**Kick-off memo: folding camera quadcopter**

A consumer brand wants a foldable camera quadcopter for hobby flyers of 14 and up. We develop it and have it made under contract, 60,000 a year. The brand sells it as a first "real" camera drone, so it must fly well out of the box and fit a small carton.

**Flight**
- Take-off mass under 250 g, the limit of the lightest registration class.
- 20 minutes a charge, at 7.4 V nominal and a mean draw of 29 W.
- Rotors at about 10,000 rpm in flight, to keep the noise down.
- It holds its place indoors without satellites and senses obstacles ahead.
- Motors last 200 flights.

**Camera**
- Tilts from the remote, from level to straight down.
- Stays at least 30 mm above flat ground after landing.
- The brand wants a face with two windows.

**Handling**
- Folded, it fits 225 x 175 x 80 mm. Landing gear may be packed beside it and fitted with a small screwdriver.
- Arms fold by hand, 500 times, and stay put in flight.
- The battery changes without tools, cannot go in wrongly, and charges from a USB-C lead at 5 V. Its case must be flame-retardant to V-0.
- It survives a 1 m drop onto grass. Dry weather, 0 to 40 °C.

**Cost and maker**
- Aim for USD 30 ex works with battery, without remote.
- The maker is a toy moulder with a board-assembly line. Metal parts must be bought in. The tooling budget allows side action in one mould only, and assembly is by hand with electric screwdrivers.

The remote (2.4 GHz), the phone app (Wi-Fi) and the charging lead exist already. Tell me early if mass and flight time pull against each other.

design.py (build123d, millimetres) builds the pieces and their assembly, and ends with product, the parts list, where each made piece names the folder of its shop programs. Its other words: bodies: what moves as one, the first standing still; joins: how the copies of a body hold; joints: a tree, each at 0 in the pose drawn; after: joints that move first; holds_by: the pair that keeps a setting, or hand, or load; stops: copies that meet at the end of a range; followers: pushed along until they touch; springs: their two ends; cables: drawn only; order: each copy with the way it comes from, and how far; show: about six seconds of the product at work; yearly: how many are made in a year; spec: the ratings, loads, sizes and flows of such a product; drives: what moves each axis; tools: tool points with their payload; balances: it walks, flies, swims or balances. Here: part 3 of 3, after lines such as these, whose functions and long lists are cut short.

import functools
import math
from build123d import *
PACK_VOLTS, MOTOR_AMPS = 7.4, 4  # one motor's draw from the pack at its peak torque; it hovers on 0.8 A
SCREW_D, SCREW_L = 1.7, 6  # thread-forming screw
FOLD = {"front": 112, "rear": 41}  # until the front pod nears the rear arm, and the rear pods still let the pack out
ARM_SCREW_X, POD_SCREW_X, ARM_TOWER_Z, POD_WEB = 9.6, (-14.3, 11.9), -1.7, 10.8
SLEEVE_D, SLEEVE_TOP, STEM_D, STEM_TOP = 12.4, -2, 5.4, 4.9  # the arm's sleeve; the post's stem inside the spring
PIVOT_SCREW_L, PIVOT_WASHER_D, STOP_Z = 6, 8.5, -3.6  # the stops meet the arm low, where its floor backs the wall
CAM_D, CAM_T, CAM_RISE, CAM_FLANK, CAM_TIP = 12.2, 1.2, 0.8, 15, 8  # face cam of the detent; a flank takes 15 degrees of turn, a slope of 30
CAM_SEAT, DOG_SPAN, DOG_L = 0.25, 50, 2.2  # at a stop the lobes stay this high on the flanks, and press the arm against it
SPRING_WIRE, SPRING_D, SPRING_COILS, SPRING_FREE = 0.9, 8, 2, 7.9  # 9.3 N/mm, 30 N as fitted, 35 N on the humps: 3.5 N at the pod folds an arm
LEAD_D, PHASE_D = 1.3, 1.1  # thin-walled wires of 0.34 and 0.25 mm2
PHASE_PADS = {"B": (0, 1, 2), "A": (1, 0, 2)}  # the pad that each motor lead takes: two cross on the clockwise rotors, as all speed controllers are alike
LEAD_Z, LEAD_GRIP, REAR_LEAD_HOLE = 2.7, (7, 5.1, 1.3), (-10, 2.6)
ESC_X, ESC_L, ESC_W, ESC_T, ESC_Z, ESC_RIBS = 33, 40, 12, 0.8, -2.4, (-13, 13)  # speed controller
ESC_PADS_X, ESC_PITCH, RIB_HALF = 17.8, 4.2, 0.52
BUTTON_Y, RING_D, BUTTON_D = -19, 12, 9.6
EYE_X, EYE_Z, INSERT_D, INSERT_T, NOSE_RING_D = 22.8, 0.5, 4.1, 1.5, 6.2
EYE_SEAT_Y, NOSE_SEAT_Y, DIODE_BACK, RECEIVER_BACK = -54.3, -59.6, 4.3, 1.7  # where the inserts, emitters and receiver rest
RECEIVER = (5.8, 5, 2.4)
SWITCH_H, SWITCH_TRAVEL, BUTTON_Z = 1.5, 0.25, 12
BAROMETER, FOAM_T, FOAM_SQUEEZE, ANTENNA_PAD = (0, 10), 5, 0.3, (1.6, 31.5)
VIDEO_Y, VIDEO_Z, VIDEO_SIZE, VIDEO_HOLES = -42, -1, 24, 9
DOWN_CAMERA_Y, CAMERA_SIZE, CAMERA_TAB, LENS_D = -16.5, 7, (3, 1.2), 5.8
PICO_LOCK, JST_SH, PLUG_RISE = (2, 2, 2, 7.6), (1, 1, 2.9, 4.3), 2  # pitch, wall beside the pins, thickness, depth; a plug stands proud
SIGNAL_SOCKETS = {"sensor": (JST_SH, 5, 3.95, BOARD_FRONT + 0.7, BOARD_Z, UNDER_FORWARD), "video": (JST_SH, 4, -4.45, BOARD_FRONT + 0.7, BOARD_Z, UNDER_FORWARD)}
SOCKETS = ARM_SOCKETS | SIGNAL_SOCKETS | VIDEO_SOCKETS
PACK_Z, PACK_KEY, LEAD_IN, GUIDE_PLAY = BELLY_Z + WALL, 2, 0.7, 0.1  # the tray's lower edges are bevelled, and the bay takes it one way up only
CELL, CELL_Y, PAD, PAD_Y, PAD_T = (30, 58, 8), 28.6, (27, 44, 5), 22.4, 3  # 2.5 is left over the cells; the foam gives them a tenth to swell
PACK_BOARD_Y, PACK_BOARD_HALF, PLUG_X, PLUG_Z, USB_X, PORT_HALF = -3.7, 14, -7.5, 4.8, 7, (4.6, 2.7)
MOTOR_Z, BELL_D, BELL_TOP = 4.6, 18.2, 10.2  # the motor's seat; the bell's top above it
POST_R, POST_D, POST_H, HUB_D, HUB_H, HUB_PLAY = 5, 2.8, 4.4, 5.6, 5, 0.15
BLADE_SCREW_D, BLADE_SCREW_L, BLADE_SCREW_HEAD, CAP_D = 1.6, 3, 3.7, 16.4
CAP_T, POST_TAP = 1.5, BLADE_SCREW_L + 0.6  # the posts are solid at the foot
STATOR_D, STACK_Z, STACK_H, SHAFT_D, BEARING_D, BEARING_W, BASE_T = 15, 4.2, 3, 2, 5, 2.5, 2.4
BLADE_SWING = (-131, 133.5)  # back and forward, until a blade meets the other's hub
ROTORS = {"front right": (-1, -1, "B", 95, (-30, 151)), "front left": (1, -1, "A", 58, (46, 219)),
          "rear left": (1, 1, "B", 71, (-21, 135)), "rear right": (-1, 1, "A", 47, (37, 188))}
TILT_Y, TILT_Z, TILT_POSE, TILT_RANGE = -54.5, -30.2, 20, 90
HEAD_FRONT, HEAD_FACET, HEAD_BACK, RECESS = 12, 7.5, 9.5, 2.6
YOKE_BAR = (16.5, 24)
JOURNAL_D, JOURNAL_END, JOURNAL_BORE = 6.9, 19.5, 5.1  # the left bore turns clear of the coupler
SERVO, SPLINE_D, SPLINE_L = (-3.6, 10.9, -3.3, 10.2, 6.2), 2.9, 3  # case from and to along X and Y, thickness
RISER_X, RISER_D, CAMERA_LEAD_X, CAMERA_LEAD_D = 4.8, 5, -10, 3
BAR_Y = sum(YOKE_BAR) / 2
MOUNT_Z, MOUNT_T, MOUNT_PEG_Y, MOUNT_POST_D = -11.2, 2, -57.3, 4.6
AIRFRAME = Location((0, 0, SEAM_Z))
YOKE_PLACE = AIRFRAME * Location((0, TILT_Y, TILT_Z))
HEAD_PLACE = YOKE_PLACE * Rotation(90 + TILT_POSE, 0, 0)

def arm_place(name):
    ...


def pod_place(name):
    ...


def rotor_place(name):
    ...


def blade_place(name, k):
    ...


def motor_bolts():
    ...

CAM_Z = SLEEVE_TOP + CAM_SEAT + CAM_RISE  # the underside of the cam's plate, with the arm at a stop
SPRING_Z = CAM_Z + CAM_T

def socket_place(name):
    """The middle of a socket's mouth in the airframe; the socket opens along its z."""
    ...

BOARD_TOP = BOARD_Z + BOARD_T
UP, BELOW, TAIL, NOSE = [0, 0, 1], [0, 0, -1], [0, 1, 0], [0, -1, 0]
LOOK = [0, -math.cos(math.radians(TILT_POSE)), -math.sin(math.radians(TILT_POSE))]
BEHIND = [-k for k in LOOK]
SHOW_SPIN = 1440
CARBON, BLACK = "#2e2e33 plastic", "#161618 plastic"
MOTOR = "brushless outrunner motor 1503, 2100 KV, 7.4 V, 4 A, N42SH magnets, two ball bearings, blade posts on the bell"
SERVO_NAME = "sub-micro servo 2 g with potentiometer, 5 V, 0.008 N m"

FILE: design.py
SWITCH_NAME = "tactile switch TS-1187A, 5.1 x 5.1 x 1.5, surface mount, 2.6 N"


def point(place, x=0, y=0, z=0):
    return [round(k, 3) for k in (place * Location((x, y, z))).position]


def copies(piece, first, count=1):
    return [f"{piece}-{first + k}" for k in range(count)]


def made(name, material, finish, **more):
    return {name: {"folder": name.lower().replace(" ", "_"), "material": material, "finish": finish, **more}}


def bought(name, what, material, finish, grams, **more):
    return {name: {"bought": what, "material": material, "finish": finish, "grams": grams, **more}}


def wafer_screw(d, pitch, length):
    return {"bought": f"wafer head screw M{d}x{length} with nylon lock patch", "material": "steel", "finish": "nickel",
            "threads": [{"male": True, "d": d, "pitch": pitch, "from": [0, 0, 0], "to": [0, 0, -length]}]}


def connector(name, series, ways, rating, grams, socket=True):
    """A header, and the housing that is crimped to its lead."""
    header = bought(f"{name} socket", f"{series} side-entry header, {ways} ways, {rating}", "PA6", "white plastic", grams) if socket else {}
    return header | bought(f"{name} plug", f"{series} plug, {ways} ways, {rating}", "PA6", "white plastic", grams)


def put(pieces, way=None, travel=25):
    return {"put": pieces if isinstance(pieces, list) else [pieces], **({"from": way, "travel": travel} if way else {})}


def cable(d, finish, *legs, core=None):
    """A wire through points given leg by leg as (body, place, points); a core (k, count) lies beside its fellows between its ends."""
    stations = [(body, Vector(point(place, *p))) for body, place, points in legs for p in points]
    through, last = [], len(stations) - 1
    for n, (body, p) in enumerate(stations):
        way = (stations[min(n + 1, last)][1] - stations[max(n - 1, 0)][1]).normalized()
        if core and 0 < n < last:
            k, count = core
            aside = way.cross(Vector(0.01, 0.02, 1)).normalized().rotate(Axis((0, 0, 0), way), 360 * k / count)
            p += aside * d / 2 / math.sin(math.pi / count)
        through.append([body, [round(c, 2) for c in p], [round(c, 3) for c in way]])
    return {"d": d, "finish": finish, "through": through}


def blade_copy(name, k):
    hand = ROTORS[name][2]
    return f"Propeller blade {hand}-{2 * [n for n in ROTORS if ROTORS[n][2] == hand].index(name) + k + 1}"


def blade_offset(name, k):
    return (ROTORS[name][4][k] - ROTORS[name][3] - 180 * k + 180) % 360 - 180


def fold_of(name):
    return ROTORS[name][0] * FOLD[name.split()[0]]


def behind(name):
    """The rear arm of that side; it folds first."""
    return name.replace("front", "rear")


def spin_of(name):
    return 1 if ROTORS[name][2] == "B" else -1


def stowed(name):
    """The rotor's turn that lays its posts across the arm, and the swings that lay both blades back along it."""
    across_arm = arm_place(name).orientation.Z + 90 - ROTORS[name][3]
    return {f"{name} rotor": spin_of(name) * (SHOW_SPIN + (spin_of(name) * across_arm - SHOW_SPIN) % 360), **{f"{name} blade {k + 1}": (1 - 2 * k) * 82 - blade_offset(name, k) for k in (0, 1)}}


def arm_copies(n, name):
    return [f"{name.capitalize()} arm bottom-1", f"{name.capitalize()} arm top-1", f"Arm window-{n}", f"Speed controller-{n}",
            *stator_copies(n), *copies("Motor screw", 3 * n - 2, 3), *copies("Arm screw", 3 * n - 2, 3)]


def stator_copies(n):
    return [f"Motor base-{n}", f"Motor stator-{n}", f"Motor windings-{n}", *copies("Motor bearing", 2 * n - 1, 2)]


def rotor_copies(n):
    return [f"Motor magnets-{n}", f"Motor ring-{n}", f"Motor bell-{n}"]


def arm_steps(n, name):
    return [{"group": f"{name} arm bottom", "steps": [put(f"{name.capitalize()} arm bottom-1"), put(stator_copies(n) + rotor_copies(n), UP), put(copies("Motor screw", 3 * n - 2, 3), BELOW), put(f"Speed controller-{n}", UP)]},
            put(f"@{name} arm bottom", UP, 30), put(f"Detent cam-{n}", UP), put(f"Detent spring-{n}", UP), put(f"Pivot screw-{n}", UP),
            {"group": f"{name} arm top", "steps": [put(f"{name.capitalize()} arm top-1"), put(f"Arm window-{n}", BELOW)]},
            put(f"@{name} arm top", UP, 30), put(copies("Arm screw", 3 * n - 2, 3), BELOW)]


def from_plug(name, k, run=1):
    """Where the wire of one pin leaves its plug, and a short way on."""
    (pitch, *_), ways = SOCKETS[name][:2]
    return [tuple((socket_place(name) * Location(((k - (ways - 1) / 2) * pitch, 0, PLUG_RISE + z))).position) for z in (0, run)]


def arm_cables(name):
    """Supply, ground and throttle from the flight board round the pivot to the speed controller, and the motor's three phases."""
    side, end = ROTORS[name][:2]
    hand, arm, esc_top, pads = side * end, f"{name} arm", ESC_Z + ESC_T, ESC_X - ESC_PADS_X
    if end < 0:
        # a loop that gives the 8 mm which folding asks for, then clear of the tip of the folded tongue
        in_body = [(13, -38.6, 7.6), (8.6, -40.4, 6.4), (7, -44.6, 5.2), (9.8, -47.8, 5.4), (15.3, -47, 6.9), (22.4, -47, 5.8)]
        in_arm = [(-5.2, 6.6, LEAD_Z - 0.3)]
    else:
        # down through the notch of the board, and a loop that gives the 3 mm which folding asks for
        in_body = [(19.2, 21.8, 12), (20.3, 18, 7), (19.9, 19.4, 1.6), (19.6, 23.6, -0.8), (20, 27.8, 0.2)]
        in_arm = [(REAR_LEAD_HOLE[0], REAR_LEAD_HOLE[1] - 0.2, LEAD_Z - 0.3), (-6, 3.2, LEAD_Z), (-2, 5.4, LEAD_Z)]
    in_body, in_arm = [(side * u, v, w) for u, v, w in in_body], [*in_arm, (2.2, 5.5, LEAD_Z - 0.2), (LEAD_GRIP[0] - 1.2, *LEAD_GRIP[1:]), (LEAD_GRIP[0] + 1.5, *LEAD_GRIP[1:]), (11.4, 4.1, 1)]
    wires = []
    for k, (supply, phase) in enumerate((("red pvc", "red pvc"), ("black pvc", "yellow pvc"), ("white pvc", "black pvc"))):
        pad = (k - 1) * ESC_PITCH
        to_pad = [(pads - 1.4, (hand * in_arm[-1][1] + pad) / 2, 0.3), (pads, pad, esc_top)]
        wires.append(cable(LEAD_D, supply, ("frame", AIRFRAME, [*from_plug(name, k, 0.6), *in_body]), (arm, arm_place(name), [*[(u, hand * v, w) for u, v, w in in_arm], *to_pad]), core=(k, 3)))
        over = PHASE_PADS[ROTORS[name][2]][k] - k
        phase_pad, lift = pad + over * ESC_PITCH, over * 0.7 * PHASE_D
        wires.append(cable(PHASE_D, phase, (arm, arm_place(name), [(ESC_X + ESC_PADS_X, phase_pad, esc_top), (ESC_X + 20, phase_pad, 1 + lift), (ESC_X + 24, hand * 2 + pad / 2, 2 + lift)]),
                           (arm, pod_place(name), [(POD_SCREW_X[0], hand * 3.8 + pad * 0.3, 2.8), (-9.8, hand * 2.4 + pad * 0.3, 5.2), (-6, pad / 3, 5.6), (-4.2, pad / 3, 6.6)])))
    return wires


def camera_wires(name, colours, aside, in_head, to_plug):
    """From the head through its right journal and the yoke, up through the notch of the mount, and in a service loop to the hatch."""
    x, back = CAMERA_LEAD_X + aside, TILT_Y + YOKE_BAR[1]
    in_yoke = [(-JOURNAL_END, 0, aside), (-22, 3, aside), (-21.7, 9, aside), (-17.4, 16.3, aside), (-13, BAR_Y - 0.2, aside), (CAMERA_LEAD_X, YOKE_BAR[1] - 1.2, aside), (CAMERA_LEAD_X, YOKE_BAR[1] + 0.6, aside)]
    rising = [(x, back + 3.2, TILT_Z + 4), (x, back + 3.3, MOUNT_Z - MOUNT_T - 1), (x, back + 3.1, MOUNT_Z + 0.3)]
    loop = [(-14, -28.6 + aside, -9.4), (-17.8 + aside, -31, -9.3 + aside), (-17.4 + aside, -34.6, -9.4), *to_plug]
    return [cable(0.5, colour, ("camera", HEAD_PLACE, in_head), ("frame", YOKE_PLACE, in_yoke), ("frame", AIRFRAME, [*rising, *loop, *from_plug(name, k, 0.5)[::-1]]), core=(k, len(colours)))
            for k, colour in enumerate(colours)]


def sensor_wires():
    """The two emitters in series, and the receiver's supply, ground and output; they pass over the video module."""
    def emitter(side, lead):
        x, y = side * EYE_X, EYE_SEAT_Y + DIODE_BACK + 1.5
        return [(x - side * 0.2, y, EYE_Z + 1.27 * lead), (x * 0.93 + side * 0.3 * lead, y - 0.1, 3.4 + 0.3 * lead), (x * 0.88, -50.3, 5.5 + 0.4 * lead), (x * 0.78, -53.2, 5 + 0.4 * lead), (x * 0.55, -53.6, 4 + 0.4 * lead)]

    def onward(k):
        return [(0.7 * k + 0.2, -47, 3.6), (0.7 * k + 0.4, -41, 5.4), *from_plug("sensor", 4 - k)[::-1]]

    pins = [(2 * k - 2, NOSE_SEAT_Y + RECEIVER_BACK + RECEIVER[2] + 0.8, EYE_Z + RECEIVER[1] / 2 - 0.7) for k in range(3)]
    paths = [[*emitter(-1, -1), (-4, -51.5, 3.4), *onward(0)], *[[pins[k], (1.4 * k - 0.9, -51.5, 2.9), *onward(k + 1)] for k in range(3)], [*emitter(1, -1), (6, -51.5, 3.4), *onward(4)],
             [*emitter(-1, 1), *emitter(1, 1)[::-1]]]
    return [cable(0.5, colour, ("frame", AIRFRAME, path)) for colour, path in zip(("blue pvc", "yellow pvc", "black pvc", "red pvc", "white pvc", "white pvc"), paths)]


ARMS = list(enumerate(ROTORS, 1))
BLADES = [(name, k) for name in ROTORS for k in (0, 1)]
SIGNALS = [name.capitalize() for name in SIGNAL_SOCKETS]
HEAD = ["Camera head front-1", "Camera head back-1", *copies("Head screw", 1, 2), "Front camera-1", "Upper camera window-1", "Lower camera window-1", "Tilt servo case-1"]
UNDER_BOARD, ON_BOARD = [*copies("Arm socket", 1, 2), *[f"{name} socket-1" for name in SIGNALS], "Battery plug-1"], copies("Arm socket", 3, 2)
BOARD_PLUGS = [*[(f"Arm plug-{n}", f"Arm socket-{n}") for n, _ in ARMS], *[(f"{name} plug-1", f"{name} socket-1") for name in SIGNALS]]
FOUR_CORES = ("red pvc", "black pvc", "green pvc", "white pvc")

product = {
    "name": "Folding camera quadcopter drone",
    "yearly": 60000,
    "pieces": {
        **made("Lower shell", "ABS", BLACK), **made("Upper shell", "ABS", CARBON), **made("Nose grille", "ABS", "silver paint"),
        **made("Nose insert", "PC", "#1c1620 plastic"), **made("Light ring", "PC", "#c8c8d2 plastic"), **made("Power button", "ABS", CARBON),
        **{piece: entry for name in ROTORS for piece, entry in (made(f"{name.capitalize()} arm bottom", "ABS", BLACK) | made(f"{name.capitalize()} arm top", "ABS", CARBON)).items()},
        **made("Arm window", "PC", "#c8c8d2 plastic"), **made("Detent cam", "acetal (POM)", "white plastic"),
        **bought("Detent spring", f"compression spring {SPRING_WIRE} x {SPRING_D}, free length {SPRING_FREE}, {SPRING_COILS} active coils, ends closed and ground", "spring steel", "zinc steel", 0.38),
        **made("Propeller blade A", "PA6-GF30", "#202023 plastic"), **made("Propeller blade B", "PA6-GF30", "#202023 plastic"), **made("Skid", "ABS", BLACK),
        **made("Flight board", "FR4", "green"), **made("Speed controller", "FR4", "green"), **made("Barometer foam", "foam", "black foam"),
        **made("Battery tray", "ABS V0", BLACK), **made("Battery lid", "ABS V0", CARBON), **made("Cell pad", "foam", "black foam"),
        **made("Camera mount", "ABS", BLACK), **made("Yoke top", "ABS", BLACK), **made("Yoke bottom", "ABS", BLACK),
        **made("Camera head front", "ABS", BLACK), **made("Camera head back", "ABS", BLACK), **made("Tilt coupler", "acetal (POM)", "white plastic"),
        **made("Upper camera window", "PC", "clear"), **made("Lower camera window", "PC", "clear"),
        **bought("Motor base", MOTOR, "aluminium", "black anodised", 0.6, threads=[{"male": False, "d": 2, "pitch": 0.4, "from": [x, y, 0], "to": [x, y, BASE_T]} for x, y in motor_bolts()]),
        **bought("Motor stator", MOTOR, "electrical steel", "grey steel", 1.6), **bought("Motor windings", MOTOR, "copper", "copper", 1.5),
        **bought("Motor bearing", MOTOR, "steel", "steel", 0.2), **bought("Motor magnets", MOTOR, "neodymium magnet", "nickel", 0.6),
        **bought("Motor ring", MOTOR, "steel", "nickel", 2.5),
        **bought("Motor bell", MOTOR, "aluminium and steel", "black anodised", 0.9, threads=[{"male": False, "d": BLADE_SCREW_D, "pitch": 0.35, "from": [x, 0, BELL_TOP + POST_H], "to": [x, 0, BELL_TOP + POST_H - POST_TAP]} for x in (POST_R, -POST_R)]),
        **bought("Tilt servo case", SERVO_NAME, "PA6", "black plastic", 1.9), **bought("Tilt servo output", SERVO_NAME, "acetal", "white plastic", 0.1),
        **bought("Front camera", "HD USB camera module 7 x 7 with lens and four-wire lead, 3.3 V 0.3 W", "plastic and glass", "#5a4a58 plastic", 0.5),
        **bought("Downward camera", "optical flow USB camera module 7 x 7 with lens and four-wire lead, 3.3 V 0.1 W", "plastic and glass", "black plastic", 0.5),
        **bought("Video module", "Wi-Fi video module with JST SH sockets for two USB cameras and a servo, 5 V 1.2 W", "circuit board", "blue", 3),
        **bought("Infrared emitter", "infrared LED 3 mm, 940 nm, 1.3 V 0.04 W", "epoxy", "clear", 0.1), **bought("Infrared receiver", "infrared receiver module for 38 kHz, with daylight filter and demodulator, 3.3 V", "epoxy", "black plastic", 0.15),
        **bought("Power switch", SWITCH_NAME, "steel and PA6", "steel", 0.06), **bought("Power switch plunger", SWITCH_NAME, "brass", "brass", 0.02),
        **bought("Battery plug", "blade connector, 2 poles, 25 A, right angle", "PA6 and brass", "black plastic", 0.7),

        **connector("Arm", "Molex Pico-Lock 2.0", 4, "5.5 A", 0.17), **connector("Sensor", "JST SH", 5, "1 A", 0.07), **connector("Video", "JST SH", 4, "1 A", 0.07),
        **connector("Camera", "JST SH", 4, "1 A", 0.05, socket=False), **connector("Servo", "JST SH", 3, "1 A", 0.05, socket=False),
        **bought("Battery cell", "lithium polymer pouch cell 803058, 3.7 V, 1.3 Ah, 20 C", "foil pouch, lithium polymer", "silver foil", 26),
        **bought("Pack protection module", "2S protection, balancing and USB-C charging module with thermistor and blade socket, 25 A", "circuit board", "green", 2.5),
        **{f"{name} screw": {"bought": f"TAPPING {SCREW_D}x{SCREW_L}"} for name in ("Shell", "Arm", "Board", "Video", "Mount", "Riser", "Cheek", "Yoke", "Head", "Skid")},
        "Motor screw": wafer_screw(2, 0.4, 4), "Blade screw": wafer_screw(BLADE_SCREW_D, 0.35, BLADE_SCREW_L),
        "Pivot screw": {"bought": f"washer head tapping screw 2x{PIVOT_SCREW_L}, washer {PIVOT_WASHER_D}", "material": "steel", "finish": "nickel", "threads": [{"male": True, "d": 2, "pitch": -0.8, "from": [0, 0, 0], "to": [0, 0, -PIVOT_SCREW_L]}]},
    },
    "bodies": {
        "frame": ["Lower shell-1"],
        **{f"{name} arm": arm_copies(n, name) for n, name in ARMS},
        **{f"{name} rotor": [*rotor_copies(n), *copies("Blade screw", 2 * n - 1, 2)] for n, name in ARMS},
        **{f"{name} blade {k + 1}": [blade_copy(name, k)] for name, k in BLADES},
        **{f"{name} detent": [f"Detent cam-{n}"] for n, name in ARMS},
        "camera": HEAD,
        "button": ["Power button-1", "Power switch plunger-1"],
    },
    "joins": [
        *[[f"Arm window-{n}", f"{name.capitalize()} arm top-1", "glue"] for n, name in ARMS],
        *[[part, "Nose grille-1", "glue"] for part in [*copies("Nose insert", 1, 3), *copies("Infrared emitter", 1, 2), "Infrared receiver-1"]],
        *[[part, "Flight board-1", "solder"] for part in [*UNDER_BOARD, *ON_BOARD, "Power switch-1"]],
        *[[*pair, "press"] for pair in BOARD_PLUGS], *[[plug, "Video module-1", "press"] for plug in [*copies("Camera plug", 1, 2), "Servo plug-1"]],
        ["Light ring-1", "Upper shell-1", "glue"], ["Barometer foam-1", "Flight board-1", "glue"], ["Downward camera-1", "Lower shell-1", "glue"],
        *[[part, "Camera head front-1", "glue"] for part in ("Front camera-1", "Upper camera window-1", "Lower camera window-1")],
        ["Tilt servo output-1", "Tilt coupler-1", "press"],
        ["Battery cell-1", "Battery tray-1", "glue"], ["Battery cell-2", "Battery cell-1", "glue"], ["Cell pad-1", "Battery cell-2", "glue"],
        ["Pack protection module-1", "Battery tray-1", "glue"],
        ["Battery lid-1", "Battery tray-1", "weld"],  # ultrasonic; the rim is drawn as welded, without its energy director
        ["Battery tray-1", "Lower shell-1", "snap"],
    ],
    "joints": [
        *[{"name": f"{name} fold", "type": "hinge", "on": "frame", "moves": f"{name} arm", "at": point(arm_place(name)), "axis": UP, "range": sorted((0, fold_of(name))),
           **({"after": {f"{behind(name)} fold": fold_of(behind(name))}} if behind(name) != name else {}), "holds_by": [f"Detent cam-{n}", f"{name.capitalize()} arm bottom-1"]} for n, name in ARMS],
        *[{"name": f"{name} detent", "type": "slide", "on": "frame", "moves": f"{name} detent", "at": point(arm_place(name), z=CAM_Z - DOG_L / 2), "axis": UP,
           "range": [0, round(CAM_RISE - CAM_SEAT + 0.02, 2)]} for name in ROTORS],
        *[{"name": f"{name} rotor", "type": "hinge", "on": f"{name} arm", "moves": f"{name} rotor", "at": point(rotor_place(name), z=STACK_Z), "axis": UP} for name in ROTORS],
        *[{"name": f"{name} blade {k + 1}", "type": "hinge", "on": f"{name} rotor", "moves": f"{name} blade {k + 1}", "at": point(blade_place(name, k), z=HUB_H / 2), "axis": UP,
           "range": sorted(spin_of(name) * swing - blade_offset(name, k) for swing in BLADE_SWING), "after": {f"{name} blade {2 - k}": -blade_offset(name, 1 - k)},
           "holds_by": "load"} for name, k in BLADES],  # they swing freely, and spinning throws them out straight
        {"name": "camera tilt", "type": "hinge", "on": "frame", "moves": "camera", "at": point(YOKE_PLACE), "axis": [1, 0, 0], "range": [-TILT_POSE, TILT_RANGE - TILT_POSE]},
        {"name": "power button", "type": "slide", "on": "frame", "moves": "button", "at": point(AIRFRAME, 0, BUTTON_Y, BUTTON_Z), "axis": BELOW, "range": [0, SWITCH_TRAVEL],
         "holds_by": ["Power switch plunger-1", "Power switch-1"]},
    ],
    "followers": [{"joint": f"{name} detent", "between": [f"Detent cam-{n}", f"{name.capitalize()} arm bottom-1"], "toward": -1} for n, name in ARMS],
    "springs": [{"copy": f"Detent spring-{n}", "from": ["frame", point(arm_place(name), z=STEM_TOP)], "to": [f"{name} detent", point(arm_place(name), z=SPRING_Z)]} for n, name in ARMS],
    "stops": [
        *[{"joint": f"{name} fold", "at": angle, "between": [f"{name.capitalize()} arm bottom-1", "Lower shell-1"]} for name in ROTORS for angle in (0, fold_of(name))],
        {"joint": "power button", "at": SWITCH_TRAVEL, "between": ["Power switch plunger-1", "Power switch-1"]},
    ],
    "drives": [
        *[{"joint": f"{name} rotor", "by": [f"Motor stator-{n}", f"Motor bell-{n}"], "rated": 0.009, "peak": 0.016, "speed": 60000} for n, name in ARMS],
        {"joint": "camera tilt", "by": ["Tilt servo case-1", "Tilt servo output-1"], "rated": 0.003, "peak": 0.008, "speed": 300},
    ],
    "tools": [{"on": "Camera head front-1", "at": point(HEAD_PLACE, 0, 0, HEAD_FRONT), "payload_kg": 0}],
    "balances": True,
    # Rails: pack 7.4 V (two cells of 26 A in series behind the protection module, 25 A) -> blade connector, 25 A -> two power transistors, latched by the button
    #   -> VMOT, 3.8 A in hover and 16.6 A with all four motors at their peak.
    #   VMOT -> each arm's plug (5.5 A) and three-core lead (4 A at peak, ground, throttle) -> speed controller -> three phase leads -> motor.
    #   The red and yellow phase leads change places on the front left and rear right arms, which turns those motors clockwise.
    #   The speed controller lights the arm's two lamps, and switches off a motor that stalls.
    #   VMOT -> converter -> 5 V, 0.6 A: video module (four-core lead, with its serial line) and infrared emitters, pulsed at 38 kHz (sensor lead).
    #   The video module feeds both cameras (four-wire USB leads) and the tilt servo (three-core lead), whose angle it takes from the serial line.
    #   5 V -> regulator -> 3.3 V, 0.1 A: controller, inertial sensor, barometer, radio, infrared receiver (sensor lead).
    #   The stop button is on the remote and ends the throttle pulses. A long press of the power button makes the controller release the latch; only pulling the pack isolates it.
    #   If the controller hangs, its watchdog restarts it without throttle pulses, and the speed controllers stop the motors.
    "cables": [
        *[lead for name in ROTORS for lead in arm_cables(name)],
        *camera_wires("front camera", FOUR_CORES, 0.65, [(0, -3.1, 4.4), (-2.5, -4.4, 3.7), (-7, -3.8, 2.8), (-10.5, -1.3, 1.2), (-15, 0.5, 0.3)], [(-13.5, -34.6, -9.2)]),
        *camera_wires("servo", ("brown pvc", "red pvc", "orange pvc"), -0.65, [(SERVO[0], 0, -1), (-8, -0.3, -0.8), (-15, -0.6, -0.3)], [(-14, -36, -10.2), (-9.3, -34.8, -10)]),
        *[cable(0.6, colour, ("frame", AIRFRAME, [*from_plug("video", k), (-1.6 - 0.8 * k, -39, 7.6), (-1.2 - 0.8 * k, -41.2, 5.2), (-1.6 - 0.9 * k, -39.2, 2.8), (-2 - 1.3 * k, -36.5, 2), (-2 - 1.5 * k, -35.2, VIDEO_Z + 1)]))
          for k, colour in enumerate(FOUR_CORES)],
        *[cable(0.5, colour, ("frame", AIRFRAME, [(0.6 * k - 0.9, DOWN_CAMERA_Y - 4.1, PACK_Z + 3.8), (0.7 * k - 1, -19.5, -4), (0.7 * k, -18, 0), (0.9 * k + 1, -22, 1.6), *from_plug("downward camera", 3 - k)[::-1]]))
          for k, colour in enumerate(FOUR_CORES[::-1])],
        *sensor_wires(),
        cable(0.8, "grey pvc", ("frame", AIRFRAME, [(*ANTENNA_PAD, BOARD_TOP), (1, 33.8, BOARD_TOP + 2), (-1.5, 38, 12.5), (2, 41, 12.5), (7.5, 38.5, 12.8), (8.3, 29, 13.6)])),  # control antenna, a quarter wave long
        cable(0.8, "grey pvc", ("frame", AIRFRAME, [(5.5, -53, VIDEO_Z + 1), (5.7, -54.6, 2), (4.2, -55.8, 4.6), (0, -55.8, 5.4), (-13, -55.8, 5.2), (-18.5, -55.8, 5.2)])),  # Wi-Fi antenna, a quarter wave long
        # the cells' tabs, folded with slack
        *[cable(1.2, colour, ("frame", AIRFRAME, [(x, CELL_Y - CELL[1] / 2, z), (x * 0.8, PACK_BOARD_Y + 2, z), (x * 0.5, PACK_BOARD_Y + 1.8, z), (x * 0.3, PACK_BOARD_Y + 0.5, z)]))
          for colour, x, z in (("red pvc", 10, 1.2), ("black pvc", -10, 1.2), ("red pvc", -10, -6.8), ("black pvc", 10, -6.8))],
    ],
    "order": [
        put("Lower shell-1"),
        *[step for n, name in ARMS for step in arm_steps(n, name)],
        put("Downward camera-1", UP), put("Video module-1", UP), put(copies("Video screw", 1, 2), UP), put("Camera plug-2", TAIL, 6),
        {"group": "grille", "steps": [put("Nose grille-1"), put(copies("Nose insert", 1, 3), NOSE, 12), put([*copies("Infrared emitter", 1, 2), "Infrared receiver-1"], TAIL, 12)]},
        put("@grille", UP),
        {"group": "flight board", "steps": [put("Flight board-1"), put(UNDER_BOARD, BELOW, 12), put(ON_BOARD, UP, 8),
                                            put(["Power switch-1", "Power switch plunger-1"], UP, 8), put("Barometer foam-1", UP, 8)]},
        put("@flight board", UP), put(copies("Board screw", 1, 4), UP), put([plug for plug, _ in BOARD_PLUGS], NOSE, 7),
        {"group": "upper shell", "steps": [put("Upper shell-1"), put("Light ring-1", BELOW), put("Power button-1", BELOW)]},
        put("@upper shell", UP), put(copies("Shell screw", 1, 6), BELOW),
        {"group": "head", "steps": [put("Camera head front-1"), put("Front camera-1", BEHIND), put(["Tilt servo case-1", "Tilt servo output-1"], BEHIND), put("Camera head back-1", BEHIND),
                                    put(copies("Head screw", 1, 2), BEHIND), put("Tilt coupler-1", [1, 0, 0], 15), put(["Upper camera window-1", "Lower camera window-1"], LOOK, 8)]},
        {"group": "camera", "steps": [put("Yoke bottom-1"), put("@head", UP, 30), put("Yoke top-1", UP, 30), put(copies("Cheek screw", 1, 2), UP), put("Yoke screw-1", BELOW),
                                      put("Camera mount-1", UP), put(copies("Riser screw", 1, 2), UP)]},
        # the camera is held beside the nose while its two plugs go in through the hatch
        put(["Camera plug-1", "Servo plug-1"], BELOW, 12), put("@camera", BELOW, 20), put(copies("Mount screw", 1, 4), BELOW, 40),
        *[put([blade_copy(name, k) for name in ROTORS], UP, 12) for k in (0, 1)], put(copies("Blade screw", 1, 8), UP, 12),
        {"group": "pack", "steps": [put("Battery tray-1"), put("Battery cell-1", UP), put("Battery cell-2", UP), put("Cell pad-1", UP), put("Pack protection module-1", UP), put("Battery lid-1", UP)]},
        put("@pack", TAIL, 60),
        put(copies("Skid", 1, 2), BELOW, 12), put(copies("Skid screw", 1, 4), BELOW, 20),
    ],
    "show": [
        {"move": {"power button": SWITCH_TRAVEL}, "seconds": 0.2},
        {"move": {"power button": 0, "camera tilt": -TILT_POSE, **{f"{name} rotor": spin_of(name) * 90 for name in ROTORS}, **{f"{name} blade {k + 1}": -blade_offset(name, k) for name, k in BLADES}}, "light": True, "seconds": 0.8},
        {"move": {"camera tilt": TILT_RANGE - TILT_POSE, **{f"{name} rotor": spin_of(name) * SHOW_SPIN for name in ROTORS}}, "seconds": 2, "steady": True},
        {"move": {"camera tilt": 0, **{joint: value for name in ROTORS for joint, value in stowed(name).items()}}, "seconds": 1.4},
        *[{"move": {f"{name} fold": fold_of(name) for name in ROTORS if name.startswith(end)}, "seconds": seconds} for end, seconds in (("rear", 0.6), ("front", 1.2))],
    ],
    "spec": {"grams": 217, "volts": PACK_VOLTS, "watts": 29, "run_hours": 0.33, "rpm": 10000},
}
